Builders of foundry core-making cells need a floor-mounted, six-axis robot arm with a gripper, ready to fit into their cells. It takes sand cores out of the machine and sets them on a table, all day, in abrasive dust at 5 to 50 °C. The cores are brittle and porous, and must not fall if air or current fails. Loose sand drops from the machine and must be kept off the gripper's moving parts.

The cell builder provides the foundation, a cabinet with 400 V servo drives and 24 V, and air at 6 bar. Other tools will be fitted later. Smaller cells want a shorter arm that shares the main pieces.

We build robots, with our own machining, gear cutting, sheet metal, welding, painting, electronics and assembly. Regular suppliers bring castings, forgings, mouldings, extrusions, springs, bearings and drives.

| Need | Target or limit |
|---|---|
| Volume | 400 a year |
| Payload, gripper included | 185 kg, centre up to 250 mm beyond the tool flange |
| Reach, swing axis to wrist centre | 2.8 m; short version at least 2.5 m |
| Swing; wrist tilt | at least 300° in all; ±100° |
| Speed | at least 80°/s on axes 1 to 3, 100°/s on 4 to 6 |
| Return to a taught point | within 0.3 mm |
| Base on the floor | 1,250 × 800 mm |
| Mass with gripper | 1,800 kg |
| Foundation | eight M24 bolts on an 800 mm circle, in pairs 15° apart about the diagonals |
| Tool flange | ISO 9409-1, 160 mm circle |
| Cores | 170 to 230 mm thick, at least 350 mm long, up to 230 mm high and 40 kg |
| Gripper, to enter the machine | 950 × 700 mm, 650 mm below the flange |
| Area sheltered from sand | at least 750 × 550 mm |

## Design

**What the load asks at full stretch**

1. The payload weighs 185 × 9.81 = 1,815 N. Its centre lies up to 450 mm beyond the wrist centre: 200 mm to the flange and 250 mm more. With that centre at the flange, arm and payload put an estimated 12.9 kN m on axis 2 at full reach; 250 mm further out adds 1,815 × 0.25 = 0.45 kN m. That joint decides the layout.

2. Axis 2 stands 320 mm ahead of axis 1 and 780 mm above the floor. With both axes on one line, the arm would have to be 320 mm longer, and the payload alone would add 1,815 × 0.32 = 0.58 kN m. The lower arm is 1,075 mm long. From the elbow it is 1,407 mm to the wrist centre.

3. The elbow has its own motor and reducer. A linkage from the shoulder would take their 102 kg off the arm, worth 102 × 9.81 × 1.075 = 1.1 kN m. It would also add a rod and several pivots in the sand, so I accept the load.

**Holding the arm up without a bigger drive**

4. Unaided, axis 2 would need 12,900 / (219 × 0.85) = 69 N m from its motor, which gives 36. A counterweight 0.5 m behind the axis would weigh 8,500 / (9.81 × 0.5) = 1,730 kg, nearly the whole mass limit. A gas cylinder loses its force if sand cuts its seal. I choose two nested steel springs in a can.

5. The springs have 127 and 58 N/mm and 26.3 kN of preload. At +85° they are pressed 159 mm further: 26.3 + 0.185 × 159 = 55.7 kN. On a lever of 153 mm that gives 8.5 kN m.

6. This pull acts between the two legs of the lower arm, 172 mm from the reducer's face. A bearing in the far leg, 309 mm from that face, takes 55.7 × 172 / 309 = 31 kN, which would otherwise tilt the reducer. The bearing slides on its journal, so only the reducer locates the arm.

**What each axis needs and has**

7. Cycloidal reducers with their own main bearings carry axes 1, 2, 3 and 6.

| Axis | Holding need | Rated torque | Motor speed, used / allowed |
|---|---|---|---|
| 1 | none; it accelerates | 4.9 kN m, 12.25 peak | 3,100 / 3,500 rpm at 100°/s |
| 2 | up to 6.5 kN m (estimate) | 6.7 | 3,285 / 3,500 at 90°/s |
| 3 | 5.3 (estimate) | 5.9 | 2,895 / 3,500 at 90°/s |
| 4 | 0.9 | 1.24 | 1,465 / 2,000 at 170°/s |
| 5 | 0.9 | 1.21 | 1,980 / 3,000 at 120°/s |
| 6 | 0.15, core off centre (estimate) | 0.62 | 2,565 / 3,000 at 190°/s |

   Axes 4 and 5 carry 1,815 × 0.45 = 0.82 kN m and the hand itself. At full reach I estimate 4,400 kg m² about axis 1, so its peak torque gives 2.8 rad/s² and reaches 100°/s in 0.6 s.

8. Axis 4 turns through two spur stages of 51.7:1, which leave the forearm hollow. Axis 5 has a bought angle gear and a spur train, 99:1 in all. Its idler sits on two eccentrics, so a fitter sets the play in both meshes.

**Castings that stay stiff**

9. The links are of ductile iron. An aluminium arm of the same section would bend about 170 / 70 = 2.4 times as far. The lower arm is a cored box with walls of mostly 10 mm.

10. The forearm tube is 184 mm across. A 250 mm extender joins it to the wrist, with sixteen M12 screws at each end. Without the extender the wrist bolts straight to the tube, which makes the short version.

**Cables through turning joints**

11. The harness rises through a 108 mm bore in axis 1. Cables wound round the base would lie in the sand and limit the swing. At 170° over 440 mm they twist 386° a metre, and the chosen cables bear 400; the 12 mm air hose beside them is still to be tested. The same harness runs through axis 4. Air and signals for the gripper leave it on the lower arm, run outside from there, and cross axis 6 in a bought swivel.

**Stopping a runaway**

12. Axes 2, 3 and 5 meet polyurethane buffers one degree past their range. Axis 1 meets a 55 mm pin of mild steel, which yields right through from about 55³/6 × 215 / 67 mm = 89 kN. It is renewed afterwards. At full reach and 100°/s it must take 4,400 × 1.75² / 2 = 6.7 kJ, or 75 mm at that force: more than its 67 mm lever allows. A stronger stop must be drawn, and the buffers' energy worked out.

**Gripping a porous core**

13. Suction leaks through sand, so a jaw draws the core against two fingers, 300 mm apart, and puts a toe under it. The 50 mm cylinder pulls with (50² − 20²) × π/4 × 0.6 = 990 N at most; a regulator lowers that. A check valve on the cylinder holds the grip if air or current fails.

14. The gap between pad and fingers runs from 163 to 263 mm. The toe stands 27 mm out from the pad, so 236 mm are free to come down over a core. Fingers 10 mm nearer and a toe 10 mm longer would leave 216 mm, too little for cores of 230 mm. Pad and fingers reach down almost to the toe; if they ended 137 mm above it, they would miss lower cores. On a low core each finger takes 990 / 2 = 495 N at 243 mm from its holder. That bends it by 2.2 mm, at 495 × 243 / 573 mm³ = 210 MPa, while tempered 42CrMo4 yields at 750. The slides then take 990 × 0.273 = 270 N m of the 400 they bear. Slides and cylinder hang under a roof of 826 × 608 mm, which keeps falling sand off them. Skirts that ended above the slides would let in sand blown from the side, so they reach 30 mm below the slides and 5 mm below the piston rod. The skirt at the jaw's end has a notch, in which the open jaw stands. On a core of 230 to 170 mm the jaw stands 33 to 93 mm further in, and 172 × 43 mm of the notch lie open to blown sand.

**Making**

- Links, base, frame and piston: sand-cast ductile iron, most with cores. They need 2° of draft, and stock on every seat. In the arm housing, the seats of the three gear shafts are cut in one set-up.
- Covers of gears, cables and motor 6: sand-cast aluminium A356.
- Gears: 16MnCr5, turned, hobbed and case-hardened, with ground seats.
- Most pins, sleeves and rings: turned from 42CrMo4 or C45, and ground where bearings or seals run.
- Sheet brackets, plates and skirts: laser-cut; bends have an inside radius of 1.5 thicknesses.
- Gripper posts, finger holders and hose rail: aluminium bar.
- Gaskets and jaw pad: die-cut.
- Balancer springs: coiled from spring steel, with closed ends.
- Bought: motors with brake and resolver, reducers, angle gear, bearings, seals, buffers, valves, cylinder, ball rails, swivel and connectors.

**Assembly and service**

1. Build reducer 1 into the frame, set the frame on the base, anchor it, and fit motor 1.
2. Build the balancer in a press and pin it to the lower arm. Lower both into the frame, then fit reducer 2, the support shaft and motor 2.
3. Build the arm housing with tube and gears, and bolt it on through reducer 3.
4. Fit motors 3 and 4. Like motors 1 and 2, each comes off with four screws. Its brake goes with it and the arm could drop. So before motor 2, 3 or 4 comes off, the lower arm stands upright, where the balancer has no lever, and the forearm lies level in a crane's sling round the extender. The empty gripper hangs straight down, which keeps axis 4 from turning. The sling takes up to about 5.3 / 0.77 = 6.9 kN.
5. Build the wrist on a bench, set the idler, and bolt the wrist on.
6. Pull in the harness, shut the covers, fill with oil and calibrate.
7. Add hose rail, gripper and hoses.

**Check against the brief**

- Volume: the processes chosen suit 400 a year; the machine hours are still to be worked out.
- Payload: to be tested. Axis 2 has only about 3% in hand near 35°, by estimate. Thicker walls and 50 °C take from that, so its torque must be worked out anew, and a larger motor fitted if it falls short.
- Reach: 2,798 mm, as axis 2 ends at 85°; met only as a rounded 2.8 m. Short version met, 2.55 m, with shorter rail and cables.
- Swing: met, 340°.
- Wrist tilt: met by the arm alone, ±120°. Missed upward with this gripper lengthwise, as its box meets the end of the hose rail at about 90°. The rail must be cut back until 100° is free, and the hose loop laid anew.
- Speed: met, at least 90°/s and 120°/s. Full torque at top speed is for short moves only.
- Return within 0.3 mm: to be tested. Where no weight loads its teeth, axis 5's play of 0.05 mm a mesh alone gives 2 × 0.05 × 450 / 102 = 0.44 mm at the load's centre, so the idler must be set closer.
- Work all day: not shown. The outer spring's stress runs from 313 to 696 MPa over its stroke, without the curvature factor; its life and the reducers' depend on the cell's cycle and must be calculated.
- Base: met, about 1,105 × 722 mm.
- Mass: I allowed 1,465 kg; the pieces come to about 1,600 kg. Within the limit, to be weighed.
- Foundation and flange: met, with eight M24 bolts in pairs 15° apart on 800 mm, and eleven M12 threads on 160 mm.
- Core length: met, from 318 mm, which spans both fingers.
- Core thickness: met, 163 to 236 mm, as 263 − 27 = 236 mm are free from above past the toe.
- Core height: met, from 19 to 259 mm. The toe needs 14 mm free under the core, in the machine and on the table; the cell builder has yet to be asked for it.
- Holding 40 kg, also without air: to be tested, at a pressure that leaves brittle cores whole.
- Gripper: met, 848 × 627 mm with the jaw open, and 576 mm deep.
- Shelter: met, 826 × 608 mm, against falling sand. Sand blown from the side is kept off by the skirts, but not at the notch while the jaw grips; a brush strip that yields to the jaw must shut it. The box is open below, so sand whirled up from there belongs to the test of dust.
- Dust and heat: to be tested. The cable ways in base and lower arm are open, and rely on sealed plugs.

The lower arm is the piece to watch for fatigue: I estimate an amplitude of 122 MPa against a limit of 145. A break would drop the arm, so thicker walls must bring this below 145 / 1.5 = 97 MPa; their mass goes on axis 2.

The model below still lacks the lower arm's thicker walls, the shorter hose rail, its new hose loop, the brush strip at the notch, axis 1's stronger stop and the idler's closer setting, and each of them holds up my release.

design.py (build123d, millimetres) builds the pieces and their assembly, and ends with product, the parts list, where each made piece names the folder of its shop programs. Its other words: bodies: what moves as one, the first standing still; joins: how the copies of a body hold; joints: a tree, each at 0 in the pose drawn; stops: copies that meet at the end of a range; loops: pins that close a linkage; couples: gears, screws, belts and cables; springs: their two ends; order: each copy with the way it comes from, and how far; show: about six seconds of the product at work; stands: false if it is held, hung or bolted down; mounted: what a wall, door or bench holds; part_of: the larger machine; carries: the load of its use; yearly: how many are made in a year; spec: the ratings, loads, sizes and flows of such a product; drives: what moves each axis; tools: tool points with their payload; harnesses: wires and cables with their ends, holds and runs, cut to length. Part 1 of 6:

FILE: design.py
"""Six-axis foundry robot, 185 kg at 2.8 m, with its dress pack and a sand core gripper.

Each link is drawn in its own frame, as it stands with the lower arm upright and the forearm level:
x forward, y to the robot's left, z up. Outlines square to X are (y, z), to Y (x, z), to Z (x, y).
"""
import math
from dataclasses import dataclass, field, replace
from functools import cache

from build123d import *


# ---------------------------------------------------------------- drawing aids

def polar(radius, angle, centre=(0, 0)):
    return (centre[0] + radius * math.cos(math.radians(angle)), centre[1] + radius * math.sin(math.radians(angle)))


def circle_of(count, radius, start=0, centre=(0, 0)):
    return [polar(radius, start + 360 * k / count, centre) for k in range(count)]


def grid(us, vs):
    return [(u, v) for u in us for v in vs]


def spot(axis, level, at=(0, 0)):
    """The point at a level along an axis ("Y" or "-Y")."""
    return Vector({"X": (level, *at), "Y": (at[0], level, at[1]), "Z": (*at, level)}[axis[-1]])


def sign(way):
    return -1 if way[0] == "-" else 1


def facing(way, level, at=(0, 0), turn=0):
    """A place whose z points that way."""
    return Plane(spot(way, level, at), x_dir=spot(way, 0, (1, 0)), z_dir=spot(way, sign(way))).location * Rot(0, 0, turn)


def outline(*corners):
    """A closed outline as (start, middle of an arc or None, end). A corner's third number rounds it, or chamfers it if negative."""
    bends = []
    for before, here, after in zip(corners[-1:] + corners[:-1], corners, corners[1:] + corners[:1]):
        p, size = Vector(here[:2]), here[2] if len(here) > 2 else 0
        a, b = (Vector(before[:2]) - p).normalized(), (Vector(after[:2]) - p).normalized()
        half = math.radians(a.get_angle(b)) / 2
        back = size / math.tan(half) if size > 0 else -size
        middle = tuple(p + (a + b).normalized() * (size / math.sin(half) - size))[:2] if size > 0 else None
        bends.append((tuple(p + a * back)[:2], middle, tuple(p + b * back)[:2]))
    return linked(bends)


def linked(bends):
    parts = [part for bend, after in zip(bends, bends[1:] + bends[:1]) for part in (bend, (bend[2], None, after[0]))]
    return [part for part in parts if math.dist(part[0], part[2]) > 1e-6]


def oblong(u0, u1, v0, v1, corner=0):
    return outline((u0, v0, corner), (u1, v0, corner), (u1, v1, corner), (u0, v1, corner))


def belt(*wheels):
    """The outline of a belt round circles (u, v, radius), listed anticlockwise."""
    ways = [math.degrees(math.atan2(b[1] - a[1], b[0] - a[0]) - math.acos((a[2] - b[2]) / math.dist(a[:2], b[:2])))
            for a, b in zip(wheels, wheels[1:] + wheels[:1])]
    return linked([tuple(polar(r, on + (off - on) % 360 * share, (u, v)) for share in (0, 0.5, 1))
                   for (u, v, r), on, off in zip(wheels, ways[-1:] + ways[:-1], ways)])


def sketch(parts, plane):
    with BuildSketch(plane) as drawn:
        with BuildLine():
            for start, middle, end in parts:
                ThreePointArc(start, middle, end) if middle else Line(start, end)
        make_face()
    return drawn.sketch


def square_to(axis, level):
    return {"X": Plane.YZ.offset(level), "Y": Plane.XZ.offset(-level), "Z": Plane.XY.offset(level)}[axis[-1]]


def slab(parts, axis, start, end, draft=0, edge=0, mode=Mode.ADD, on=Location()):
    """Extrudes an outline between two levels, with draft toward the end and a radius round it."""
    way = spot(axis, math.copysign(1, end - start))
    face = sketch(parts, square_to(axis, start)).face()
    with BuildPart() as block:
        extrude(face if face.normal_at().dot(way) > 0 else -face, abs(end - start), taper=draft)
        if edge:
            fillet(block.faces().sort_by(Axis((0, 0, 0), way))[-1].edges(), edge)
    add(on * block.part, mode=mode)


def turned(profile, axis="Z", at=(0, 0), mode=Mode.ADD):
    """Revolves corners (radius, level) about an axis through at."""
    across, along = spot(axis, 0, (0, -1)), spot(axis, 1)
    plane = Plane(spot(axis, 0, at), x_dir=across, z_dir=across.cross(along))
    revolve(sketch(outline(*profile), plane), Axis(plane.origin, along), mode=mode)


def ring(bore, outside, start, end, axis="Z", at=(0, 0), mode=Mode.ADD):
    turned([(bore / 2, start), (outside / 2, start), (outside / 2, end), (bore / 2, end)], axis, at, mode)


def boss(radius, axis, start, end, at=(0, 0), edge=4, mode=Mode.ADD):
    """A round cast boss with draft; the radius is that of its end."""
    turned([(0, start), (radius + abs(end - start) * math.tan(math.radians(DRAFT)), start), (radius, end, edge), (0, end)], axis, at, mode)


def folded(line, thickness, axis, start, end):
    """A strip bent along its middle line, with an inside radius of BEND thicknesses."""
    points, sides = [Vector(p) for p in line], {1: [], -1: []}
    ways = [(b - a).normalized() for a, b in zip(points, points[1:])]
    for p, a, b in zip(points, ways[:1] + ways, ways + ways[-1:]):
        left, turn = Vector(0, 0, 1).cross(a + b) / (1 + a.dot(b)), a.cross(b).Z
        for side, corners in sides.items():
            radius = 0 if abs(turn) < 1e-9 else thickness * (BEND + (turn * side < 0))
            corners.append((*tuple(p + left * side * thickness / 2)[:2], radius))
    slab(outline(*sides[-1], *sides[1][::-1]), axis, start, end)


def eased(rows, count):
    """Rows at even steps, on curves through the given ones that never overshoot them."""
    rates = [[(v - u) / (b[0] - a[0]) for u, v in zip(a, b)] for a, b in zip(rows, rows[1:])]
    slopes = [rates[0], *([2 * p * q / (p + q) if p * q > 0 else 0 for p, q in zip(a, b)] for a, b in zip(rates, rates[1:])), rates[-1]]
    for i in range(count):
        level = rows[0][0] + (rows[-1][0] - rows[0][0]) * i / (count - 1)
        k = sum(row[0] < level for row in rows[1:-1])
        step = rows[k + 1][0] - rows[k][0]
        t = (level - rows[k][0]) / step
        yield [(1 + 2 * t) * (1 - t) ** 2 * a + t * (1 - t) ** 2 * step * p + t * t * (3 - 2 * t) * b + t * t * (t - 1) * step * q
               for a, b, p, q in zip(rows[k], rows[k + 1], slopes[k], slopes[k + 1])]


# ---------------------------------------------------------------- machined features

PITCH = {3: 0.5, 4: 0.7, 5: 0.8, 6: 1, 8: 1.25, 10: 1.5, 12: 1.75, 16: 2, 20: 2.5}
CLEARANCE = {3: 3.4, 4: 4.5, 5: 5.5, 6: 6.6, 8: 9, 10: 11, 12: 13.5, 16: 17.5}  # ISO 273, medium
DRILL_POINT = 0.3  # height of a 118 degree point, in diameters; drills over 25 are flat, but for those that a reamer follows


@dataclass
class Seat:
    """A round face or bore that opens toward way: all is cleared from floor to top. A fitting bore has a lead-in at its mouth."""
    name: str
    way: str
    d: float
    floor: float
    top: float
    at: tuple = (0, 0)
    fit: bool = False

    def cutters(self):
        r, s = self.d / 2, sign(self.way)
        mouth = [(r, self.top - s * LEAD), (r + LEAD, self.top)] if self.fit else [(r, self.top)]
        with BuildPart() as cutter:
            turned([(0, self.floor), (r, self.floor), *mouth, (0, self.top)], self.way, self.at)
        return [cutter.part]


@dataclass
class Flat:
    """A milled face: all within span (u0, u1, v0, v1) is cleared from floor to top."""
    name: str
    way: str
    span: tuple
    floor: float
    top: float

    def cutters(self):
        with BuildPart() as cutter:
            slab(oblong(*self.span, CUTTER_RADIUS), self.way, self.floor, self.top)
        return [cutter.part]


@dataclass
class Holes:
    """Drilled holes with their mouths at a level; tap and tap_deep if threaded, sink the diameter of a countersink."""
    way: str
    level: float
    points: list
    d: float
    deep: float
    tap: float = 0
    tap_deep: float = 0
    reamed: bool = False
    on: Location = field(default_factory=Location)
    sink: float = 0

    @property
    def places(self):
        return [self.on * facing(self.way, self.level, p) for p in self.points]

    def cutters(self):
        r, above = self.d / 2, 2
        mouth = [(r, -self.tap_deep), (self.tap / 2, -self.tap_deep), (self.tap / 2, above)] if self.tap else [(r, above)]
        if self.sink:
            mouth[-1:] = [(self.tap / 2, (self.tap - self.sink) / 2), (self.sink / 2 + above, above)]
        with BuildPart() as drill:
            turned([(0, -self.deep - DRILL_POINT * self.d * (self.d <= 25 or self.reamed)), (r, -self.deep), *mouth, (0, above)])
        return [place * drill.part for place in self.places]


def tapped(way, level, points, size, grip, pitch=0, on=Location()):
    """Threads for screws that go grip deep: tapped two pitches further, drilled three more."""
    pitch = pitch or PITCH[size]
    return Holes(way, level, points, round(size - pitch, 1), grip + 5 * pitch, size, grip + 2 * pitch, on=on)


@dataclass
class Bolts:
    """A screwed joint: the heads look toward way and bear at head; the thread begins at joint."""
    size: int
    length: int
    way: str
    head: float
    joint: float
    points: list
    on: Location = field(default_factory=Location)
    kind: str = "Screw"

    @property
    def name(self):
        return f"{self.kind} M{self.size}x{self.length}"

    @property
    def clear(self):
        return Holes(self.way, self.head, self.points, CLEARANCE[self.size], abs(self.head - self.joint) + 1)

    @property
    def thread(self):
        return tapped(self.way, self.joint, self.points, self.size, self.length - abs(self.head - self.joint), on=self.on)


@dataclass
class Gear:
    """Involute spur teeth about Z, 20 degrees, with one tooth on +X."""
    module: float
    teeth: int
    start: float
    end: float
    shift: float = 0

    @property
    def radius(self):
        return self.module * self.teeth / 2

    @property
    def tip(self):
        return self.radius + self.module * (1 + self.shift)

    def mesh(self, other, turn, line):
        """The turn of another wheel that lies toward line and meshes with this one."""
        return line + 180 + 180 / other.teeth + (line - turn) * self.teeth / other.teeth

    def cutters(self):
        pressure = math.radians(20)
        base, root = self.radius * math.cos(pressure), self.tip - 2.25 * self.module
        thick = self.module * (math.pi / 2 + 2 * self.shift * math.tan(pressure)) - BACKLASH

        def half(r):
            roll = math.acos(min(base / r, 1))
            return math.degrees(thick / 2 / self.radius + math.tan(pressure) - pressure - math.tan(roll) + roll)

        low, high, step = max(base, root), self.tip + 0.1, 360 / self.teeth
        foot = half(root) + math.degrees(0.09 * self.module / root) * (base > root)
        arcs = 2 if self.teeth < 60 else 1
        flank = [low + (high - low) * (k / arcs / 2) ** 1.5 for k in range(2 * arcs + 1)]
        one, other = [polar(r, half(r)) for r in flank], [polar(r, step - half(r)) for r in flank[::-1]]
        gap = linked([*[tuple(side[2 * k:2 * k + 3]) for side in (one, other) for k in range(arcs)], (polar(root, step - foot), None, polar(root, foot))])
        gap = [(a, polar(high + 0.5, step / 2), b) if a == one[-1] else (a, m, b) for a, m, b in gap]
        with BuildPart() as cutter:
            slab(gap, "Z", self.start, self.end)
        return [Rot(0, 0, k * step) * cutter.part for k in range(self.teeth)]


def machine(*cuts):
    """Cuts seats, faces and teeth first, and then the holes."""
    for drilled in (False, True):
        cutters = [cutter for cut in cuts if isinstance(cut, Holes) == drilled for cutter in cut.cutters()]
        if cutters:
            add(cutters, mode=Mode.SUBTRACT)


# ---------------------------------------------------------------- sizes: general

DRAFT = 2             # degrees, sand castings
LEAD = 0.8            # chamfer at the mouth of a fit
PLAY = 0.08           # a spigot is this much under its bore
PRESS = 0.04          # a pressed or shrunk shank is this much over its bore
SNUG = 0.03           # a bearing's ring sits this tight (ISO 286 m6 or n6 on shafts, P7 in housings)
BACKLASH = 0.08       # off each tooth. Of a mesh's 0.16, the seats and the motor's spigot may take 0.05, warm gears 0.04 and run-out 0.05
BEND = 1.5            # inside radius of bent sheet, in thicknesses
CUTTER_RADIUS = 10
STUD, STUD_GRIP = 8, 10               # studs of cable clamps and buffers
SHOULDER_BUFFER, ELBOW_BUFFER, WRIST_BUFFER, FENDER = (60, 40), (50, 35), (40, 15), (40, 20)  # diameter, length
GASKET, GASKET_GAP = 1, 0.8           # flat rubber between machined faces, free and squeezed
FOAM, FOAM_GAP = 4, 2.7               # closed-cell foam on cast faces, free and squeezed
PLUG, PLUG_PITCH, PLUG_GRIP = 16, 1.5, 12  # oil plugs


def plug_holes(way, face, points, wall, on=Location()):
    """The plug's O-ring seals in the countersink."""
    return replace(tapped(way, face, points, PLUG, wall, PLUG_PITCH, on), sink=19)


def sync_hole(way, level, at, on=Location()):
    """Each joint has one in both its links. At its zero a gauge lies flat on the two pins that are put into them"""
    return Holes(way, level, [at], 6, 8, reamed=True, on=on)


# ---------------------------------------------------------------- sizes: skeleton and pose

SHOULDER = (320, 780)  # axis 2, ahead of axis 1 and above the floor
LOWER_ARM, ELBOW_OFFSET, FOREARM, HAND = 1075, 200, 1392.5, 200
POSE = {1: 22, 2: -14, 3: 29, 4: 0, 5: 75, 6: 4}
RANGE = {1: (-170, 170), 2: (-65, 85), 3: (-180, 70), 4: (-300, 300), 5: (-120, 120), 6: (-360, 360)}
HEAD = (0, LOWER_ARM)       # axis 3 on the lower arm
ELBOW = (0, -ELBOW_OFFSET)  # axis 3 on the arm housing

BASE = Location()
FRAME = Rot(0, 0, POSE[1])
ARM = FRAME * Pos(spot("Y", 0, SHOULDER)) * Rot(0, POSE[2], 0)
HOUSING = ARM * Pos(0, 0, LOWER_ARM) * Rot(0, POSE[3], 0) * Pos(0, 0, ELBOW_OFFSET)
TUBE = HOUSING * Rot(POSE[4], 0, 0)
WRIST = TUBE * Pos(FOREARM, 0, 0)
TILT = WRIST * Rot(0, POSE[5], 0)
DISC = TILT * Rot(POSE[6], 0, 0)
GRIPPER = DISC * Pos(HAND, 0, 0) * Rot(0, -90, 0)


# ---------------------------------------------------------------- sizes: motors and gears

@dataclass(frozen=True)
class Motor:
    """An AC servomotor with brake and resolver: flange face on z = 0, shaft toward -z. On +x it has sockets for power, brake and resolver, or one outlet for its leads."""
    square: float
    length: float
    flange: float
    pitch_circle: float
    spigot: float
    screw: int
    screw_length: int
    shaft: float
    shaft_length: float
    outlets: tuple
    shaft_bore: float = 0

    def bolts(self, way, level, at=(0, 0)):
        return Bolts(self.screw, self.screw_length, way, level + sign(way) * self.flange, level, circle_of(4, self.pitch_circle / 2, 45, at))

    def seat(self, way, level, at=(0, 0)):
        return Seat("motor spigot", way, self.spigot, level - sign(way) * (MOTOR_SPIGOT + 1), level, at, fit=True)

    @property
    def sockets(self):
        return [facing("+X", self.square / 2 + SOCKET_HIGH, (0, level)) for level in self.outlets]


MOTOR_SPIGOT, SOCKET_HIGH = 8, 12
MAIN_MOTOR = Motor(176, 325, 18, 200, 114.3, 12, 35, 35, 55, (255, 220, 290))
ROLL_MOTOR = Motor(130, 300, 12, 145, 110, 8, 25, 32, 22, (240, 205, 275), shaft_bore=16)
BEND_MOTOR = Motor(100, 260, 12, 115, 95, 8, 25, 19, 35, (30,))
TURN_MOTOR = Motor(100, 190, 12, 115, 95, 8, 25, 19, 35, (55,))
CORD, GROOVE_DEEP, GROOVE_WIDE = 3, 2.5, 4  # O-rings

PINION_4, WHEEL_4 = Gear(2, 13, -218, -192, 0.4), Gear(2, 95, -215, -195, -0.4)
LAYSHAFT_4, GEAR_4 = Gear(3, 13, -268, -226, 0.4), Gear(3, 92, -266, -228, -0.4)
LAY_LINE, MOTOR_4_LINE = -30, 26
LAY_AT = polar(LAYSHAFT_4.radius + GEAR_4.radius, LAY_LINE)
MOTOR_4_AT = polar(PINION_4.radius + WHEEL_4.radius, MOTOR_4_LINE, LAY_AT)
PINION_5, IDLER_5, GEAR_5 = (Gear(4, teeth, 146, 180) for teeth in (17, 28, 51))
# The idler stands beside the line of the other two, on two eccentrics. The pin's throw lies across that line and shifts it from one gear toward the other;
# the sleeve's lies along the line and draws it in between them. It is set IDLER_SET deeper into both meshes, which leaves 0.05 of play in each
ANGLE_AT, PIN_THROW, SLEEVE_THROW, IDLER_SET = (-240, 0), (0, -1), (-1.5, 0), 0.15
IDLER_REACH, PINION_REACH = (IDLER_5.radius + gear.radius - IDLER_SET for gear in (GEAR_5, PINION_5))
IDLER_LINE = math.degrees(math.acos((IDLER_REACH ** 2 + ANGLE_AT[0] ** 2 - PINION_REACH ** 2) / (2 * IDLER_REACH * ANGLE_AT[0])))
IDLER_AT = polar(IDLER_REACH, IDLER_LINE)
PINION_LINE = 180 + math.degrees(math.asin(IDLER_AT[1] / PINION_REACH))
# The angle gear turns the corner first, at the motor's 14 N m: its bevel teeth carry 0.9 kN, between two bearings of their own, and come with their mesh set.
# Planetary stages behind them give the torque
BEVEL_RATIO, PLANET_RATIO, BEVEL_SPAN, BEVEL_SHOULDER, BEVEL_BEARING = 33 / 20, 20, (20, 30), 33, (25, 47, 12)
CENTRE_RATIO, INPUT_RATIO, ANGLE_RATIO = 31, 6, BEVEL_RATIO * PLANET_RATIO
RATIO = {1: CENTRE_RATIO * INPUT_RATIO, 2: 219, 3: 193, 4: WHEEL_4.teeth * GEAR_4.teeth / PINION_4.teeth / LAYSHAFT_4.teeth,
         5: ANGLE_RATIO * GEAR_5.teeth / PINION_5.teeth, 6: 81}

# Bearings and shaft seals: bore, outside, width
SUPPORT_BEARING, EAR_BEARING = (60, 110, 34), (45, 100, 36)
FRONT_BEARING, REAR_BEARING, LAY_BEARING = (140, 210, 45), (100, 150, 32), (25, 52, 15)
TILT_BEARING, IDLER_BEARING = (100, 140, 25), (45, 85, 23)
CENTRE_SEAL, FRONT_SEAL, REAR_SEAL, TILT_SEAL, TRUNNION_SEAL = (120, 140, 12), (170, 210, 15), (85, 110, 12), (100, 120, 8), (115, 140, 12)
PIVOT_BUSH, ROD_BUSH = (50, 55, 30), (60.06, 65, 70)  # wrapped bushes, ISO 3547
PIVOT_SEAL, ROD_WIPER = (50, 60, 4, 0), (60, 70, 7, 3)  # with the height of the lip above the case

# ---------------------------------------------------------------- sizes: base

BASE_HALF, BASE_FRONT, BASE_REAR, FOOT_HIGH, DECK_TOP, TAIL_TOP = 360, 390, -717, 6, 84, 200
BASE_PLAN = [(-400, -BASE_HALF), (265, -BASE_HALF, 70), (365, -235, 180), (BASE_FRONT + 5, 0, 900), (365, 235, 180), (265, BASE_HALF, 70), (-400, BASE_HALF)]
PEDESTAL = [(0, 60), (345, 60), (342, 88, 10), (232, 132, 30), (228, 186, 18), (208, 188, 4), (206, 209), (0, 209)]
PANEL_WALL, PANEL_FACE, PANEL_HIGH = -640, -646, 105
ANCHOR_CIRCLE = 400
ANCHORS = [polar(ANCHOR_CIRCLE, diagonal + side * 7.5) for diagonal in (45, 135, 225, 315) for side in (-1, 1)]
ANCHOR_SEAT, ANCHOR_POCKET = 82, 358
FEET = [(*p, 34) for p in ANCHORS] + [(-670, side * 330, 20) for side in (-1, 1)]
# The pin is of soft steel: at 100 to 150 kN it bends, takes the energy of a runaway, and is then renewed
STOP_AT, STOP_D, STOP_SEAT, STOP_TOP = (-350, 0), 55, 176, 262
STOP_PIN = [(0, STOP_SEAT), (STOP_D / 2 + PRESS, STOP_SEAT, -1.5), (STOP_D / 2 + PRESS, 340, -4), (0, 340)]
# Its boss flares into a thick bridge over the cable way. Two webs carry the bridge to the pedestal, and a cross wall to the rear anchors
STOP_BOSS = [(side * y, z, corner) for side in (1, -1) for y, z, corner in ((104, TAIL_TOP - 10, 0), (104, TAIL_TOP - 2, 0), (67, TAIL_TOP + 3, 30), (64, STOP_TOP + 10, 0))[::side]]
STOP_BRIDGE, STOP_WALL = (-412, -190, -106, 106), (-365, -349, -350, 350)
STOP_PIN_THREAD = tapped("+Z", 340, [(0, 0)], 16, 20)
CARRIER_1 = Bolts(16, 60, "-Z", 165, 200, circle_of(18, 160, 10))
TAIL_SCREWS = Bolts(6, 12, "+Z", TAIL_TOP + 2, TAIL_TOP, grid((-610, -452), (-308, 0, 308)), kind="Button screw")
PANEL_SCREWS = Bolts(6, 16, "-X", PANEL_FACE, PANEL_WALL, grid((-215, 215), (50, 160)), kind="Button screw")
POWER_SCREWS = Bolts(4, 10, "-X", PANEL_FACE - 5, PANEL_FACE, grid((-51.5, 51.5), (PANEL_HIGH - 16, PANEL_HIGH + 16)))
SIGNAL_AT, USER_AT, AIR_AT, EARTH_AT = (95, PANEL_HIGH), (-95, PANEL_HIGH), (-145, PANEL_HIGH), (150, PANEL_HIGH)
LIFTING_HOLE, TAG_AT = (-385, 158), (-402, -130)
TAG_SCREWS = Bolts(4, 10, "+Z", TAIL_TOP + 2, TAIL_TOP, [(TAG_AT[0] + side * 14, TAG_AT[1]) for side in (-1, 1)], kind="Bright screw")
# The oil of axis 1 drains through the reducer's carrier and the pedestal
DRAIN_LINE, DRAIN_RADIUS, DRAIN_HIGH, DRAIN_RING = 120, 150, 180, 19
DRAIN_AT = polar(DRAIN_RADIUS, DRAIN_LINE)
DRAIN_PLUG = plug_holes("+X", 238, [(0, DRAIN_HIGH)], PLUG_GRIP, Rot(0, 0, DRAIN_LINE))
DRAIN_WAYS = [Holes("+Z", CARRIER_1.joint - GROOVE_DEEP, [DRAIN_AT], 10, 18), Holes("+X", DRAIN_PLUG.level, DRAIN_PLUG.points, 10, 92, on=DRAIN_PLUG.on)]
BASE_CLAMP = tapped("-Z", 150, [(-400, 0)], STUD, STUD_GRIP)
GUIDE_PIN_HOLES = Holes("+Z", DECK_TOP, [polar(ANCHOR_CIRCLE, angle) for angle in (135, 225)], 16, 16)  # for the foundation's guide pins
BASE_TOOLING = Holes("+Z", TAIL_TOP, [(-452, -200), (-452, 200)], 11, 16), Holes("+Z", DECK_TOP, [(280, 280), (358, -40)], 11, 16)  # for the fixture
BASE_CUTS = [
    *[Seat("foot", "-Z", 2 * r + 8, 0, -5, (x, y)) for x, y, r in FEET],
    Seat("screw face", "-Z", 356, CARRIER_1.head, 160),
    Seat("pedestal face", "+Z", 420, 205, 210),
    Seat("reducer seat", "+Z", 370, CARRIER_1.joint, 205, fit=True),
    Seat("stop pin face", "+Z", 160, STOP_TOP, STOP_TOP + 5, STOP_AT),
    Seat("stop pin seat", "+Z", STOP_D, STOP_SEAT, STOP_TOP, STOP_AT, fit=True),
    *[Seat("anchor face", "+Z", 50, ANCHOR_SEAT, DECK_TOP + 2, p) for p in ANCHORS],
    Holes("+Z", ANCHOR_SEAT, ANCHORS, 26, 86),
    Holes("-Y", -BASE_HALF, [LIFTING_HOLE], 25, 40), Holes("+Y", BASE_HALF, [LIFTING_HOLE], 25, 40),
    Seat("drain seat", "+Z", DRAIN_RING + 1, DRAIN_WAYS[0].level, CARRIER_1.joint, DRAIN_AT), DRAIN_PLUG, *DRAIN_WAYS, sync_hole("-Y", -230, (0, 160)),
    tapped("-Y", -BASE_HALF + 1, [(-9, 52)], 16, 24), tapped("+Y", BASE_HALF - 1, [(-9, 52)], 16, 24), tapped("-Y", -BASE_HALF, [(11, 18)], 6, 10),
    CARRIER_1.clear, TAIL_SCREWS.thread, replace(TAG_SCREWS.thread, deep=15), PANEL_SCREWS.thread, BASE_CLAMP, GUIDE_PIN_HOLES, *BASE_TOOLING]

# ---------------------------------------------------------------- sizes: balancer

PIVOT, BALANCER_Y, CRANK = (-350, 660), -187, 155
NEUTRAL = math.degrees(math.atan2(SHOULDER[1] - PIVOT[1], SHOULDER[0] - PIVOT[0]))
EYE = polar(-CRANK, NEUTRAL)  # on the lower arm: in line with pivot and axis 2 while the arm is upright


def eye_reach(angle):
    """From the pivot to the eye, at an angle of axis 2."""
    return math.dist(PIVOT, polar(-CRANK, NEUTRAL - angle, SHOULDER))


EYE_NOW = polar(-CRANK, NEUTRAL - POSE[2], SHOULDER)
EAR_AT, PULLED = eye_reach(0), eye_reach(POSE[2]) - eye_reach(0)
BALANCER = FRAME * Pos(spot("Y", BALANCER_Y, PIVOT)) * Rot(0, -math.degrees(math.atan2(EYE_NOW[1] - PIVOT[1], EYE_NOW[0] - PIVOT[0])), 0)
ROD = BALANCER * Pos(PULLED, 0, 0)
CAN_RADIUS, CAN_WALL, CAN_REAR, CAN_FRONT, CAN_NOSE, SPRING_SEAT = 172, 10, -115, 350, 380, 332
TRUNNION_ROOT, TRUNNION_END = 182.7, 216.5
BRACKET_INSIDE, BRACKET_OUTSIDE, BRACKET_FOOT, BRACKET_RADIUS, BRACKET_SPAN = 183, 221, 60, 58, 76
LID_SCREWS = Bolts(12, 35, "-X", CAN_REAR - 10, CAN_REAR, [polar(181, diagonal + side * 14) for diagonal in (45, 135, 225, 315) for side in (-1, 1)])
DOME_SCREWS = Bolts(8, 16, "-X", CAN_REAR - 16, CAN_REAR - 10, circle_of(4, 90))
SLEEVE_SCREWS = Bolts(8, 25, "+X", CAN_NOSE + 12, CAN_NOSE, circle_of(6, 86))
PISTON_SCREWS = Bolts(12, 45, "-X", -94, -72, circle_of(4, 19, 45))
EAR_THREAD, EAR_PITCH, ROD_END, EAR_HALF = 36, 3, 420, 32
PISTON = [(8, -94), (32, -94), (32, -106, -1), (145, -106, -4), (145, -88, -1), (113.5, -88), (113.5, -80, -1), (85.5, -80), (85.5, -66, -2),
          (30 + PLAY / 2, -66, -LEAD), (30 + PLAY / 2, -72), (8, -72)]
PISTON_ROD = [(0, -72), (30, -72, -1), (30, ROD_END, -2), (0, ROD_END)]
ROD_THREAD = tapped("+X", ROD_END, [(0, 0)], EAR_THREAD, 50, EAR_PITCH)
WIPER_SEAT = SLEEVE_SCREWS.head - ROD_WIPER[2]
ROD_BUSH_SEAT = WIPER_SEAT - 1 - ROD_BUSH[2]
# The piston has 186 of free stroke; axis 2 takes 159 at the end of its range and 174 with its buffer half flat
GUIDE_SLEEVE = [(35, 120, -1), (46, 120, -5), (46, 300), (60 - PLAY / 2, 324), (60 - PLAY / 2, CAN_NOSE), (102, CAN_NOSE, -1), (102, CAN_NOSE + 12, -2),
                (ROD_WIPER[1] / 2, CAN_NOSE + 12, -LEAD), (ROD_WIPER[1] / 2, WIPER_SEAT), (32.5, WIPER_SEAT, -LEAD), (32.5, ROD_BUSH_SEAT), (31, ROD_BUSH_SEAT), (31, 250), (35, 246)]
DOME_TOP = -146
DOME = [(0, CAN_REAR - 10), (102, CAN_REAR - 10), (102, -131, -1), (78, -131), (55, DOME_TOP), (0, DOME_TOP)]
BREATHER = tapped("-X", DOME_TOP, [(0, 0)], PLUG, 15, PLUG_PITCH)  # the rod's 0.45 l of air come and go through a filter
EAR_SHANK = [(0, ROD_END - 50), (18, ROD_END - 50, -2), (18, ROD_END - 8), (15.5, ROD_END - 8), (15.5, ROD_END), (29, ROD_END, -1), (29, ROD_END + 12), (0, ROD_END + 12)]
EAR_NIPPLE = replace(tapped("+Z", 68, [(EAR_AT, 0)], 6, 6), deep=22)
EAR_CUTS = [EAR_NIPPLE, Seat("side", "+Y", 150, EAR_HALF, EAR_HALF + 4, (EAR_AT, 0)), Seat("side", "-Y", 150, -EAR_HALF, -EAR_HALF - 4, (EAR_AT, 0)),
            Seat("bearing seat", "+Y", EAR_BEARING[1] - SNUG, -EAR_BEARING[2] / 2, EAR_HALF, (EAR_AT, 0), fit=True)]
# Without the curvature factor they see 700 MPa at the end of the range, where EN 13906-1 allows about 780, and under 490 within 45 degrees of upright
# Wire, outside, active coils, free length, seat on the piston
OUTER_SPRING, INNER_SPRING = (33, 300, 4.8, 550, -88), (24, 224, 7, 580, -80)
CAN_EYE = replace(tapped("+Z", 184, [(132, 0)], 12, 9), deep=15)
CAN_CUTS = [
    Seat("rear face", "-X", 410, CAN_REAR, CAN_REAR - 5),
    Seat("nose", "+X", 220, CAN_NOSE, CAN_NOSE + 5),
    Seat("sleeve seat", "+X", 120, SPRING_SEAT - 10, CAN_NOSE, fit=True),
    replace(LID_SCREWS.thread, deep=44), replace(SLEEVE_SCREWS.thread, deep=60), CAN_EYE]

# ---------------------------------------------------------------- sizes: frame

RING_RADIUS, RING_FACE, FRAME_DECK, GEAR_ROOF = 270, 300, 416, 400
RIGHT_CHEEK_Y, LEFT_CHEEK_Y, CHEEK_REAR = (-367, -408), (-5, 35), PIVOT[0] + BRACKET_FOOT
RIGHT_CHEEK = [(CHEEK_REAR - 3.5, 758, 12), (CHEEK_REAR - 3.5, 556, 20), (-205, 472, 50), (175, 448, 70), (368, 610, 60), (388, 815, 70),
               (292, 892, 80), (120, 812, 400), (-80, 770, 900)]
LEFT_CHEEK = [(CHEEK_REAR - 3.5, 765, 12), (CHEEK_REAR - 3.5, 556, 20), (-250, 395, 12), (262, 395, 12), (480, 600, 40), (320, 900, 12),
              (0, 900, 20), (-90, 790, 120)]
SHOULDER_RING = [(0, -6), (310, -6, 4), (309, 22, 12), (244, 26, 10), (238, 79, 3), (0, 79)]
MOTOR_1_OFFSET, MOTOR_1_SEAT = 184, 420
MOTOR_1_AT = polar(MOTOR_1_OFFSET, 110)
BOX_REAR, BOX_FRONT, BOX_FLOOR, BOX_SPAN = -270, -176, -192, (30, 290, 398, 710)  # the boards' box
BOX_RECESS = (BOX_SPAN[0] + 17, BOX_SPAN[1] - 17, BOX_SPAN[2] + 13, BOX_SPAN[3] - 6)
BOX_GLAND = tapped("+Z", BOX_SPAN[3], [(-226, 165)], 40, 22, 1.5)
SIDE_FACE, EYE_BOLTS, CHEEK_BOSSES = -335, [(-145, 385), (140, 385)], [(-155, 598), (102, 598)]
SIDE_LUG_FACE, SIDE_LUG, WINDOW_AT = SIDE_FACE - 32, (-36, 24, 352, 425), polar(-CRANK, NEUTRAL, SHOULDER)
CASE_1 = Bolts(12, 60, "-Z", 262, RING_FACE, circle_of(24, 240, 7.5))
CASE_2 = Bolts(12, 80, "+Y", 128, 75, circle_of(24, 217, 7.5, SHOULDER))
MOTOR_2_SEAT = 165
MOTOR_1_SCREWS, MOTOR_2_SCREWS = MAIN_MOTOR.bolts("+Z", MOTOR_1_SEAT, MOTOR_1_AT), MAIN_MOTOR.bolts("+Y", MOTOR_2_SEAT, SHOULDER)
BRACKET_SCREWS = Bolts(16, 60, "-X", CHEEK_REAR - 32, CHEEK_REAR,
                       grid([BALANCER_Y + side * (BRACKET_INSIDE + BRACKET_OUTSIDE) / 2 for side in (-1, 1)], (PIVOT[1] - BRACKET_SPAN, PIVOT[1] + BRACKET_SPAN)))
STOP_HALF, STOP_PAD = 26, 358  # the block is keyed in a slot, which spares its screws the blow
STOP_PAD_PLAN = [(230, -100), (370, -44, 14), (370, 44, 14), (230, 100)]  # its pad flares into the ring of axis 1
STOP_SCREWS = Bolts(16, 80, "-Z", 318, 372, [(305, 0), (345, 0)], kind="Black screw")
SYNC_SCREW = Bolts(16, 35, "+X", 290, 276, [(0, 352)], on=Rot(0, 0, 232), kind="Black screw")
GUARD_SCREWS = Bolts(8, 25, "+X", 289, 276, [(-45, 352), (45, 352)], on=Rot(0, 0, 207), kind="Black screw")
GUIDE_SCREWS = Bolts(6, 20, "-Z", 380, 388, circle_of(3, 74, 50))
GUIDE_PILOT, GUIDE_RING_AT = 130, 402
# It keeps the oil of axis 1 from the cables. Its seat is cut in one set-up with the reducer's
CABLE_GUIDE = [(54, 296, 3), (60, 296, -2), (60, GUIDE_SCREWS.head), (81, GUIDE_SCREWS.head, -1), (81, GUIDE_SCREWS.joint), ((GUIDE_PILOT - PLAY) / 2, GUIDE_SCREWS.joint),
               ((GUIDE_PILOT - PLAY) / 2, FRAME_DECK + 6, -1.5), (54, FRAME_DECK + 6, 4)]
CENTRE_SEAL_AT = 306
# The harness holder stands high, so that the harness twists over 440 of axis 1: 386 degrees a metre at the end of the range
HOLDER_SPAN, HOLDER_HIGH, HOLDER_TURN = (-35, 35), 570, Rot(0, 0, 140)
HOLDER_LINE = [(-135, FRAME_DECK + 2), (-86, FRAME_DECK + 2), (-86, HOLDER_HIGH + 16)]
HOLDER_SCREWS = Bolts(8, 16, "+Z", FRAME_DECK + 4, FRAME_DECK, [(-20, -121), (20, -121)], on=HOLDER_TURN)
HOLDER_CLAMP = tapped("+Y", -84, [(0, HOLDER_HIGH)], STUD, STUD_GRIP)
DECK_CLAMP = tapped("+Z", FRAME_DECK, [(245, -115)], STUD, STUD_GRIP)
BOX_SCREWS = Bolts(6, 12, "-X", BOX_REAR - 2, BOX_REAR, grid((41, 279), (430, 554, 678)), kind="Button screw")
SUPPORT_FACE = -412
# Reducer 2 locates the arm: the support bearing slides on a g6 journal, 2 clear of the shoulder
SUPPORT_SHAFT = [(0, -305), (29.99, -305, -1.5), (29.99, -343), (35 - PLAY / 2, -343, -1), (35 - PLAY / 2, SUPPORT_FACE), (54, SUPPORT_FACE), (54, SUPPORT_FACE - 8, -2), (0, SUPPORT_FACE - 8)]
SUPPORT_SCREW = Bolts(6, 20, "-Y", SUPPORT_FACE - 8, SUPPORT_FACE, [polar(44, 100, SHOULDER)])
PULLER_THREAD = tapped("-Y", SUPPORT_FACE - 8, [(0, 0)], 20, 25)
# The lower arm's lug meets a buffer head-on one degree past each end of the range
LUG_HALF = 28
SHOULDER_BUFFERS = [tapped(way, -sign(way) * (LUG_HALF + SHOULDER_BUFFER[1]), [(-25, 256)], STUD, STUD_GRIP, on=Pos(spot("Y", 0, SHOULDER)) * Rot(0, limit - sign(way), 0))
                    for way, limit in zip(("+X", "-X"), RANGE[2])]
BOSS_SCREW = Bolts(12, 20, "-Y", RIGHT_CHEEK_Y[1] - 4, RIGHT_CHEEK_Y[1] - 4, CHEEK_BOSSES[:1], kind="Bright screw")
FRAME_PLUG = plug_holes("+Z", FRAME_DECK, [(110, 150)], 18)  # the oil is filled in here
# Boards: width, height, middle (y, z), length of their pillars
MEASURING_BOARD, BRAKE_BOARD, BOARD_THICK = (140, 80, (160, 470), 12), (140, 56, (160, 552), 50), 1.6
BUTTONS, BUTTON_HIGH, BOARD_HOLE, SOCKET_PITCH = [(-50 + 20 * k, -14) for k in range(6)], 21, 3.2, 3
BRAKE_AMPS = {1: 0.9, 2: 0.9, 3: 0.9, 4: 0.6, 5: 0.45, 6: 0.45}


def resolver_pins(*axes, spare=0):
    """Each pair of a resolver's cable lies in one column of the socket; the drain wires of the screens follow."""
    rows = ([net for k in axes for net in (feed, f"COS{k}{pole}", f"SIN{k}{pole}")] for feed, pole in (("EXC", "+"), ("GND", "-")))
    return [net for row in rows for net in (*row, "SCREEN", "SCREEN", *[""] * spare)]


# Sockets along the boards' upper edges: place, and nets from pin 1 on. No two on a board take the same plug
MEASURING_SOCKETS = {"J1": (-50, ["+24V", "RX+", "TX+", "GND", "RX-", "TX-"]), "J2": (24, resolver_pins(3, 2, 1)), "J3": (-19, resolver_pins(6, 5, 4, spare=1)), "J4": (53, ["VBAT", "GND"])}
BRAKE_SOCKETS = {"J1": (0, ["+24V", "LIFT", "GND", "GND"]), "J2": (-24, ["BRAKE1", "BRAKE2", "BRAKE3", "", "GND", "GND", "GND", ""]),
                 "J3": (24, ["BRAKE4", "BRAKE5", "BRAKE6", "", "", "GND", "GND", "GND", "", ""])}
BATTERY_SCREWS = Bolts(4, 10, "-X", BOX_FLOOR - 3, BOX_FLOOR, [(79, 598), (79, 674)])


def board_holes(board):
    return grid((5 - board[0] / 2, board[0] / 2 - 5), (5 - board[1] / 2, board[1] / 2 - 5))


def board_screws(board):
    level = BOX_FLOOR - board[3]
    return Bolts(3, 8, "-X", level - BOARD_THICK, level, [(board[2][0] + u, board[2][1] + v) for u, v in board_holes(board)])


def board_place(board):
    return FRAME * facing("-X", BOX_FLOOR - board[3], board[2], 180)


MEASURING_SCREWS, BRAKE_SCREWS = board_screws(MEASURING_BOARD), board_screws(BRAKE_BOARD)
FRAME_TOOLING = (Holes("+Z", FRAME_DECK, [(300, -85), (262, -150), (222, -215), (90, -282), (-100, -282), (-168, -250)], 11, 72),
                 Holes("-Y", 8, [polar(275, angle, SHOULDER) for angle in (-46, -31, 20, 44, 68)], 11, 20))  # for the fixture
FRAME_CUTS = [
    Seat("ring face", "-Z", 548, RING_FACE, RING_FACE - 5),
    Seat("reducer 1 seat", "-Z", 440, 346, RING_FACE, fit=True),
    Seat("guide face", "-Z", 176, GUIDE_SCREWS.joint, GUIDE_SCREWS.joint - 5), Seat("guide seat", "-Z", GUIDE_PILOT, FRAME_DECK + 1, GUIDE_SCREWS.joint, fit=True),
    Flat("stop block slot", "-Z", (273, 384, -STOP_HALF - PLAY / 2, STOP_HALF + PLAY / 2), STOP_SCREWS.joint, STOP_PAD - 1),
    Flat("motor 1 face", "+Z", (MOTOR_1_AT[0] - 92, MOTOR_1_AT[0] + 92, MOTOR_1_AT[1] - 92, MOTOR_1_AT[1] + 92), MOTOR_1_SEAT, 425),
    MAIN_MOTOR.seat("+Z", MOTOR_1_SEAT, MOTOR_1_AT),
    Seat("reducer 2 face", "+Y", 484, CASE_2.joint, 80, SHOULDER),
    Seat("reducer 2 seat", "+Y", 400, 22, CASE_2.joint, SHOULDER, fit=True),
    Flat("left bracket face", "+Y", (CHEEK_REAR - 24, CHEEK_REAR, 520, 790), LEFT_CHEEK_Y[0] - 1, LEFT_CHEEK_Y[1] + 1),
    Seat("support face", "-Y", 140, SUPPORT_FACE, SUPPORT_FACE - 5, SHOULDER),
    Seat("support seat", "-Y", 70, -351, SUPPORT_FACE, SHOULDER, fit=True),
    Flat("right bracket face", "-Y", (CHEEK_REAR - 24, CHEEK_REAR, 520, 790), RIGHT_CHEEK_Y[0] + 1, RIGHT_CHEEK_Y[1] - 1),
    CASE_1.thread, CASE_2.thread, MOTOR_1_SCREWS.thread, BRACKET_SCREWS.thread, STOP_SCREWS.thread, SYNC_SCREW.thread, GUARD_SCREWS.thread,
    GUIDE_SCREWS.thread, HOLDER_SCREWS.thread, DECK_CLAMP, BOX_SCREWS.thread, SUPPORT_SCREW.thread, *SHOULDER_BUFFERS, FRAME_PLUG, BOX_GLAND,
    BATTERY_SCREWS.thread, tapped("-X", BOX_FLOOR, MEASURING_SCREWS.points + BRAKE_SCREWS.points, 3, 6),
    tapped("-Y", SIDE_FACE - 10, EYE_BOLTS, 16, 27), *FRAME_TOOLING,
    sync_hole("-Y", -312, (0, 290)), sync_hole("+Z", 309.5, (0, 4), Pos(spot("Y", 0, SHOULDER)) * Rot(0, 45, 0)),
    replace(BOSS_SCREW.thread, points=CHEEK_BOSSES), tapped("-Y", RIGHT_CHEEK_Y[1], [(-97, 730), (-20, 730)], 8, 10),
    tapped("-Y", RIGHT_CHEEK_Y[1], [(102, 654)], 6, 10), tapped("-Y", SIDE_LUG_FACE, [(-22, 366), (10, 366)], 6, 10)]
FLANGE_PLUGS = plug_holes("+Y", 156, [polar(160, angle, SHOULDER) for angle in (90, 270)], 22)
FLANGE_TOOLING = Holes("+Y", CASE_2.head, circle_of(4, 219, 0, SHOULDER), 11, 28)  # for the fixture
MOTOR_FLANGE_CUTS = [
    Seat("joint face", "-Y", 480, 105, 100, SHOULDER), Seat("reducer seat", "-Y", 400, 119, 105, SHOULDER, fit=True),
    Seat("motor face", "+Y", 250, MOTOR_2_SEAT, 170, SHOULDER), MAIN_MOTOR.seat("+Y", MOTOR_2_SEAT, SHOULDER),
    CASE_2.clear, MOTOR_2_SCREWS.thread, FLANGE_PLUGS, FLANGE_TOOLING]

# ---------------------------------------------------------------- sizes: lower arm

ARM_FACE, ARM_PARTING, ARM_WALL, HEAD_FACE = -335, -255, 10, -215
# Rows: height, rear, front, inner side, width of the rear bevel, outer side
ARM_ROWS = [(-140, -95, 35, -52, 20, -318), (-90, -190, 105, -46, 24, ARM_FACE), (-20, -216, 132, -44, 28, ARM_FACE), (90, -196, 150, -44, 28, ARM_FACE),
            (200, -120, 168, -70, 26, ARM_FACE), (300, -90, 174, -100, 22, ARM_FACE), (410, -102, 164, -138, 22, ARM_FACE),
            (550, -142, 142, -190, 30, ARM_FACE), (700, -184, 128, -219, 50, ARM_FACE), (850, -212, 142, -222, 68, ARM_FACE),
            (970, -216, 180, -222, 54, ARM_FACE), (1090, -208, 204, -222, 40, ARM_FACE)]
ARM_HEAD = [(0, HEAD_FACE - 2), (168, HEAD_FACE - 2), (170, HEAD_FACE + 4), (217, HEAD_FACE + 4), (220, ARM_PARTING), (217, -305, 25), (196, ARM_FACE - 3, 10), (0, ARM_FACE - 3)]
ARM_BOWL = [(0, -234), (104, -234, 8), (114, -253, 3), (176, -253, 5), (182, -345), (0, -345)]
BOWL_LIP = [(56, 880), (56, 1005, 30), (140, 1025, 80), (186, 1120), (200, 880)]
HEAD_SLOPE = [(ARM_FACE - 4, 1085), (-262, 1300), (-360, 1300), (-360, 1085)]
SLOT_Y, EAR_GAP, PIN_END = (-232, -80), 38, 32
# The balancer's slot is an arch, so that the front and rear walls run down the driven leg as its flanges
SLOT_ARCH = [(SLOT_Y[0], -220), (SLOT_Y[1], -220), (SLOT_Y[1], -10, 200), (-132, 215, 50), (SLOT_Y[0], 215, 30)]
# The inside of the driven leg, which is 30 thick where it leaves the reducer's flange and tapers into the wall
DRIVEN_LEG = [(-30, 60), (-62, 60), (-78, 125, 200), (-100, 200, 400), (-124, 300, 600), (-157, 410, 600), (-208, 550, 300), (-227, 700), (-30, 700)]
ARCH_RIM = {90: 3, 200: 15, 300: 8}  # height, and how far the front wall swells inward there: a rim round the top of the arch
PIN_WEB = (-220, -122, -100, -36)  # ties the outer boss of the ear's pin to the rear wall and the foot of its leg
FOOT_POCKET = [(-122, -60), (-113, -128, 22), (26, -128, 40), (86, -90, 30), (86, -60)]  # cores out that foot
CARRIER_2 = Bolts(16, 150, "+Y", 108, -15, circle_of(18, 140))
CARRIER_3 = Bolts(12, 50, "-Y", -250, -220, [polar(radius, middle + step * k, HEAD) for middle in (30, 150, 270)
                                             for radius, step, row in ((156, 9.5, (-1.5, -0.5, 0.5, 1.5)), (132, 11, (-1, 0, 1))) for k in row])
EAR_PIN = [(0, -110), ((PIN_END - PLAY) / 2, -110, -1.5), ((PIN_END - PLAY) / 2, -152, 2), (22.48, -152, -1.5), (22.48, -330), (36, -330), (36, -336, -1), (0, -336)]
PIN_SCREW = Bolts(6, 16, "-Y", -336, -330, [polar(30, 45, EYE)])
PIN_PULLER = tapped("-Y", PIN_SCREW.head, [(0, 0)], 16, 20)  # with the arm upright the pin is drawn through the window of the right cheek
PLATE_SEAT = -358
PLATE_LINE = [(-340.5, 1188), (-340.5, 1050), (PLATE_SEAT - 1.5, 990), (PLATE_SEAT - 1.5, 522), (-338.5, 478), (-338.5, 345)]
PLATE_PLAN = [(-182, 1188, 14), (-182, 975), (-140, 800, 300), (-105, 540), (-60, 535), (-60, 400, 60), (10, 345, 20), (112, 345, 40), (112, 600, 200), (62, 850, 200), (-8, 975), (-8, 1188, 14)]
PLATE_SCREWS = Bolts(10, 25, "-Y", PLATE_SEAT - 3, PLATE_SEAT, [(-77, 556), (88, 556)], kind="Bright screw")
SHELF_SCREWS = Bolts(10, 25, "-Y", PLATE_SEAT - 8, PLATE_SEAT, [(-110, 818), (30, 818)], kind="Bright screw")
SHELF_TOP, SHELF_Y, SHELF_SPAN = 780, -405, (-215, 205)
SHELF_LINE = [(PLATE_SEAT - 5.5, 834), (PLATE_SEAT - 5.5, SHELF_TOP - 2.5), (-440, SHELF_TOP - 2.5)]
HOOD_X, COUPLING_X, SHELF_GLAND_X = 82, -45, -188
HOOD_SCREWS = Bolts(4, 10, "+Z", SHELF_TOP + 5, SHELF_TOP, grid((HOOD_X - 65, HOOD_X + 65), (SHELF_Y - 16, SHELF_Y + 16)))
INNER_CLAMP, UPPER_CLAMP = tapped("+Y", -220, [(15, 370)], STUD, STUD_GRIP), tapped("+Y", -212, [(15, 540)], STUD, STUD_GRIP)
DRESS_CLAMPS = tapped("-Y", ARM_FACE - 2, [(-92, 480), (10, 305)], STUD, STUD_GRIP + 8)
BOWL_THREAD = tapped("-Y", -244, [(40, 1045)], STUD, STUD_GRIP)  # a spare seat for a cable clamp
FENDER_SEAT = tapped("-X", -219, [(ARM_PARTING, 1000)], STUD, STUD_GRIP)  # keeps the loop of the dress cable off the casting
# One of two lugs on the elbow drum meets its buffer one degree past each end of the range of axis 3
ELBOW_LUG_LINES, ELBOW_LUG_HALF, ELBOW_LUG_SPAN = (226, -66), 25, (227, 277)
ELBOW_CONTACTS = [limit + over + line for limit, over, line in zip(RANGE[3], (-1, 1), ELBOW_LUG_LINES)]
ELBOW_BUFFERS = [tapped(way, -sign(way) * (ELBOW_LUG_HALF + ELBOW_BUFFER[1]), [(-195, -sum(ELBOW_LUG_SPAN) / 2)], STUD, STUD_GRIP, on=Pos(0, 0, LOWER_ARM) * Rot(0, angle, 0))
                 for way, angle in zip(("-X", "+X"), ELBOW_CONTACTS)]
ARM_TOOLING = Holes("-Y", ARM_FACE, grid((-12, 40), (410, 590)) + grid((-90, -35, 20), (780,)), 11, 118)  # for the fixture

ARM_CUTS = [
    Seat("foot flange", "+Y", 410, -10, -5), Seat("reducer 2 seat", "+Y", 340, CARRIER_2.joint, -10, fit=True),
    Seat("head flange", "+Y", 444, HEAD_FACE, HEAD_FACE + 5, HEAD), Seat("reducer 3 seat", "+Y", 350, CARRIER_3.joint, HEAD_FACE, HEAD, fit=True),
    *[Seat("spot face", "-Y", 20, CARRIER_3.head, -256, at) for at in CARRIER_3.points],
    Seat("bearing face", "-Y", 170, -341, -346), Seat("bearing seat", "-Y", SUPPORT_BEARING[1] - SNUG, -307, -341, fit=True),
    Seat("pin face", "-Y", 76, PIN_SCREW.joint, -338, EYE), Seat("pin seat", "-Y", 45, BALANCER_Y - EAR_GAP + 1, PIN_SCREW.joint, EYE, fit=True),
    Flat("ear fork", "-X", (BALANCER_Y - EAR_GAP, BALANCER_Y + EAR_GAP, EYE[1] - 55, EYE[1] + 55), EYE[0] + 44, EYE[0] - 44),
    Holes("-Y", BALANCER_Y + EAR_GAP, [EYE], PIN_END, 44, reamed=True),
    sync_hole("+Z", 199, (0, -32), Rot(0, 45, 0)), sync_hole("+X", 218.5, (-232, LOWER_ARM)), *ELBOW_BUFFERS,
    CARRIER_2.thread, CARRIER_3.clear, PIN_SCREW.thread, PLATE_SCREWS.thread, SHELF_SCREWS.thread, INNER_CLAMP, UPPER_CLAMP, DRESS_CLAMPS, BOWL_THREAD, FENDER_SEAT, ARM_TOOLING]

# ---------------------------------------------------------------- sizes: arm housing

CASE_FRONT, CASE_FLOOR, CASE_JOINT, COVER_BACK, CAP_BACK, BARREL_FRONT = -169, -187, -238, -300, -415, 230
BARREL = [(0, -180), (122, -180), (108, -130, 120), (108, 140, 30), (134, 158, 10), (134, BARREL_FRONT + 4, 3), (0, BARREL_FRONT + 4)]
ELBOW_DRUM = [(0, -139), (235, -139, 3), (238, -66, 22), (135, -48, 30), (118, 4), (0, 4)]
GEAR_CASE = [(10, 4, 176), (*LAY_AT, 130), (*MOTOR_4_AT, 94)]
GEAR_ROOM = [(0, 0, 146), (*LAY_AT, 104), (*MOTOR_4_AT, 64)]
# Screws of the gear cover: centre, radius, angle
GEAR_COVER_SPOTS = [((0, 0), 160, 135), ((0, 0), 165, 90), ((0, 0), 186, 35), ((0, 0), 158, 262), *[((0, 0), 156, angle) for angle in (167, 198, 230)],
                    (LAY_AT, 117, 265), (LAY_AT, 117, 305), (MOTOR_4_AT, 80, 340), (MOTOR_4_AT, 80, 30)]
GEAR_COVER_SCREWS = Bolts(8, 35, "-X", CASE_JOINT - 22, CASE_JOINT, [polar(r, angle, centre) for centre, r, angle in GEAR_COVER_SPOTS])
COVER_JOINT, COVER_DOWELS = CASE_JOINT - GASKET_GAP, [polar(166, 62), polar(117, 285, LAY_AT)]
CASE_DOWEL_HOLES, COVER_DOWEL_HOLES = (Holes(way, level, COVER_DOWELS, 10, 14, reamed=True) for way, level in (("-X", CASE_JOINT), ("+X", COVER_JOINT)))
LAY_FLOAT = 0.6  # the rear bearing of the layshaft slides in its seat, however far the gasket is squeezed
CAP_GASKET = (228, 249)
CAP_ANGLES = (20, 135, 225)
CAP_SCREWS = Bolts(6, 20, "-X", COVER_BACK - 12, COVER_BACK, [polar(106, angle) for angle in CAP_ANGLES])
# The cap slides over the laid harness by a slot that is open to its rim. A slit grommet with a hole for each cable shuts the slot, and a blank one in front of it
CAP_ENTRY, CAP_WALL, SLOT_HALF, GROMMET_LONG = -363, (-113, -121), 18, 42
CAP_SLOT = [Flat("grommet face", "-Z", (CAP_BACK + 6, COVER_BACK + 12, -38, 38), CAP_WALL[1], CAP_WALL[1] - 6),
            Flat("slot", "-Z", (COVER_BACK - 2 * GROMMET_LONG, COVER_BACK + 12, -SLOT_HALF, SLOT_HALF), CAP_WALL[0] + 1, CAP_WALL[1])]
COVER_CLAMP = tapped("-Z", -222, [(-275, 20)], STUD, STUD_GRIP)
GEAR_PLUGS = plug_holes("-X", COVER_BACK, [(170, 40), (140, -150)], 20)
CASE_3 = Bolts(12, 45, "-Y", -160, -135, circle_of(24, 203, 7.5, ELBOW))
MOTOR_4_SEAT, MOTOR_4_CORE = -165, 100
MOTOR_3_SCREWS, MOTOR_4_SCREWS = MAIN_MOTOR.bolts("+Y", 0, ELBOW), ROLL_MOTOR.bolts("+X", MOTOR_4_SEAT, MOTOR_4_AT)
DRUM_CLAMP = tapped("-Z", -24, [(0, 0)], STUD, STUD_GRIP, on=Pos(0, 0, -ELBOW_OFFSET) * Rot(0, 55, 0) * Pos(0, -84, -215) * Rot(25, 0, 0))  # leans, to ease the loop's bend
DRUM_PLUGS = [plug_holes("-Z", -238, [(0, -90)], 16, Pos(0, 0, -ELBOW_OFFSET) * Rot(0, angle, 0)) for angle in (0, -90)]  # drain, and filling level
LOAD_THREADS = tapped("+Z", 116, grid((-100, 55), (-55, 55)), 10, 15)  # for extra loads
RAIL_SPAN, RAIL_UNDER, RAIL_SIDE = (-385, 990), 180, 40
RAIL_FEET, RAIL_SEAT = [(-100, 0), (190, 0)], 150
RAIL_SCREWS = Bolts(10, 90, "+Z", RAIL_UNDER + RAIL_SIDE, RAIL_SEAT, RAIL_FEET, kind="Bright screw")
RAIL_SPACER = [(5.5, RAIL_SEAT), (16, RAIL_SEAT, -0.5), (16, RAIL_UNDER, -0.5), (5.5, RAIL_UNDER)]
VALVE_PLATE_SCREWS = Bolts(8, 50, "-Y", -RAIL_SIDE / 2, RAIL_SIDE / 2, [(x, RAIL_UNDER + RAIL_SIDE / 2) for x in (-335, -139, -40)], kind="Black screw")
VALVE_AT, REGULATORS_AT = (-270, 258), [(-96, 262), (45, 262)]
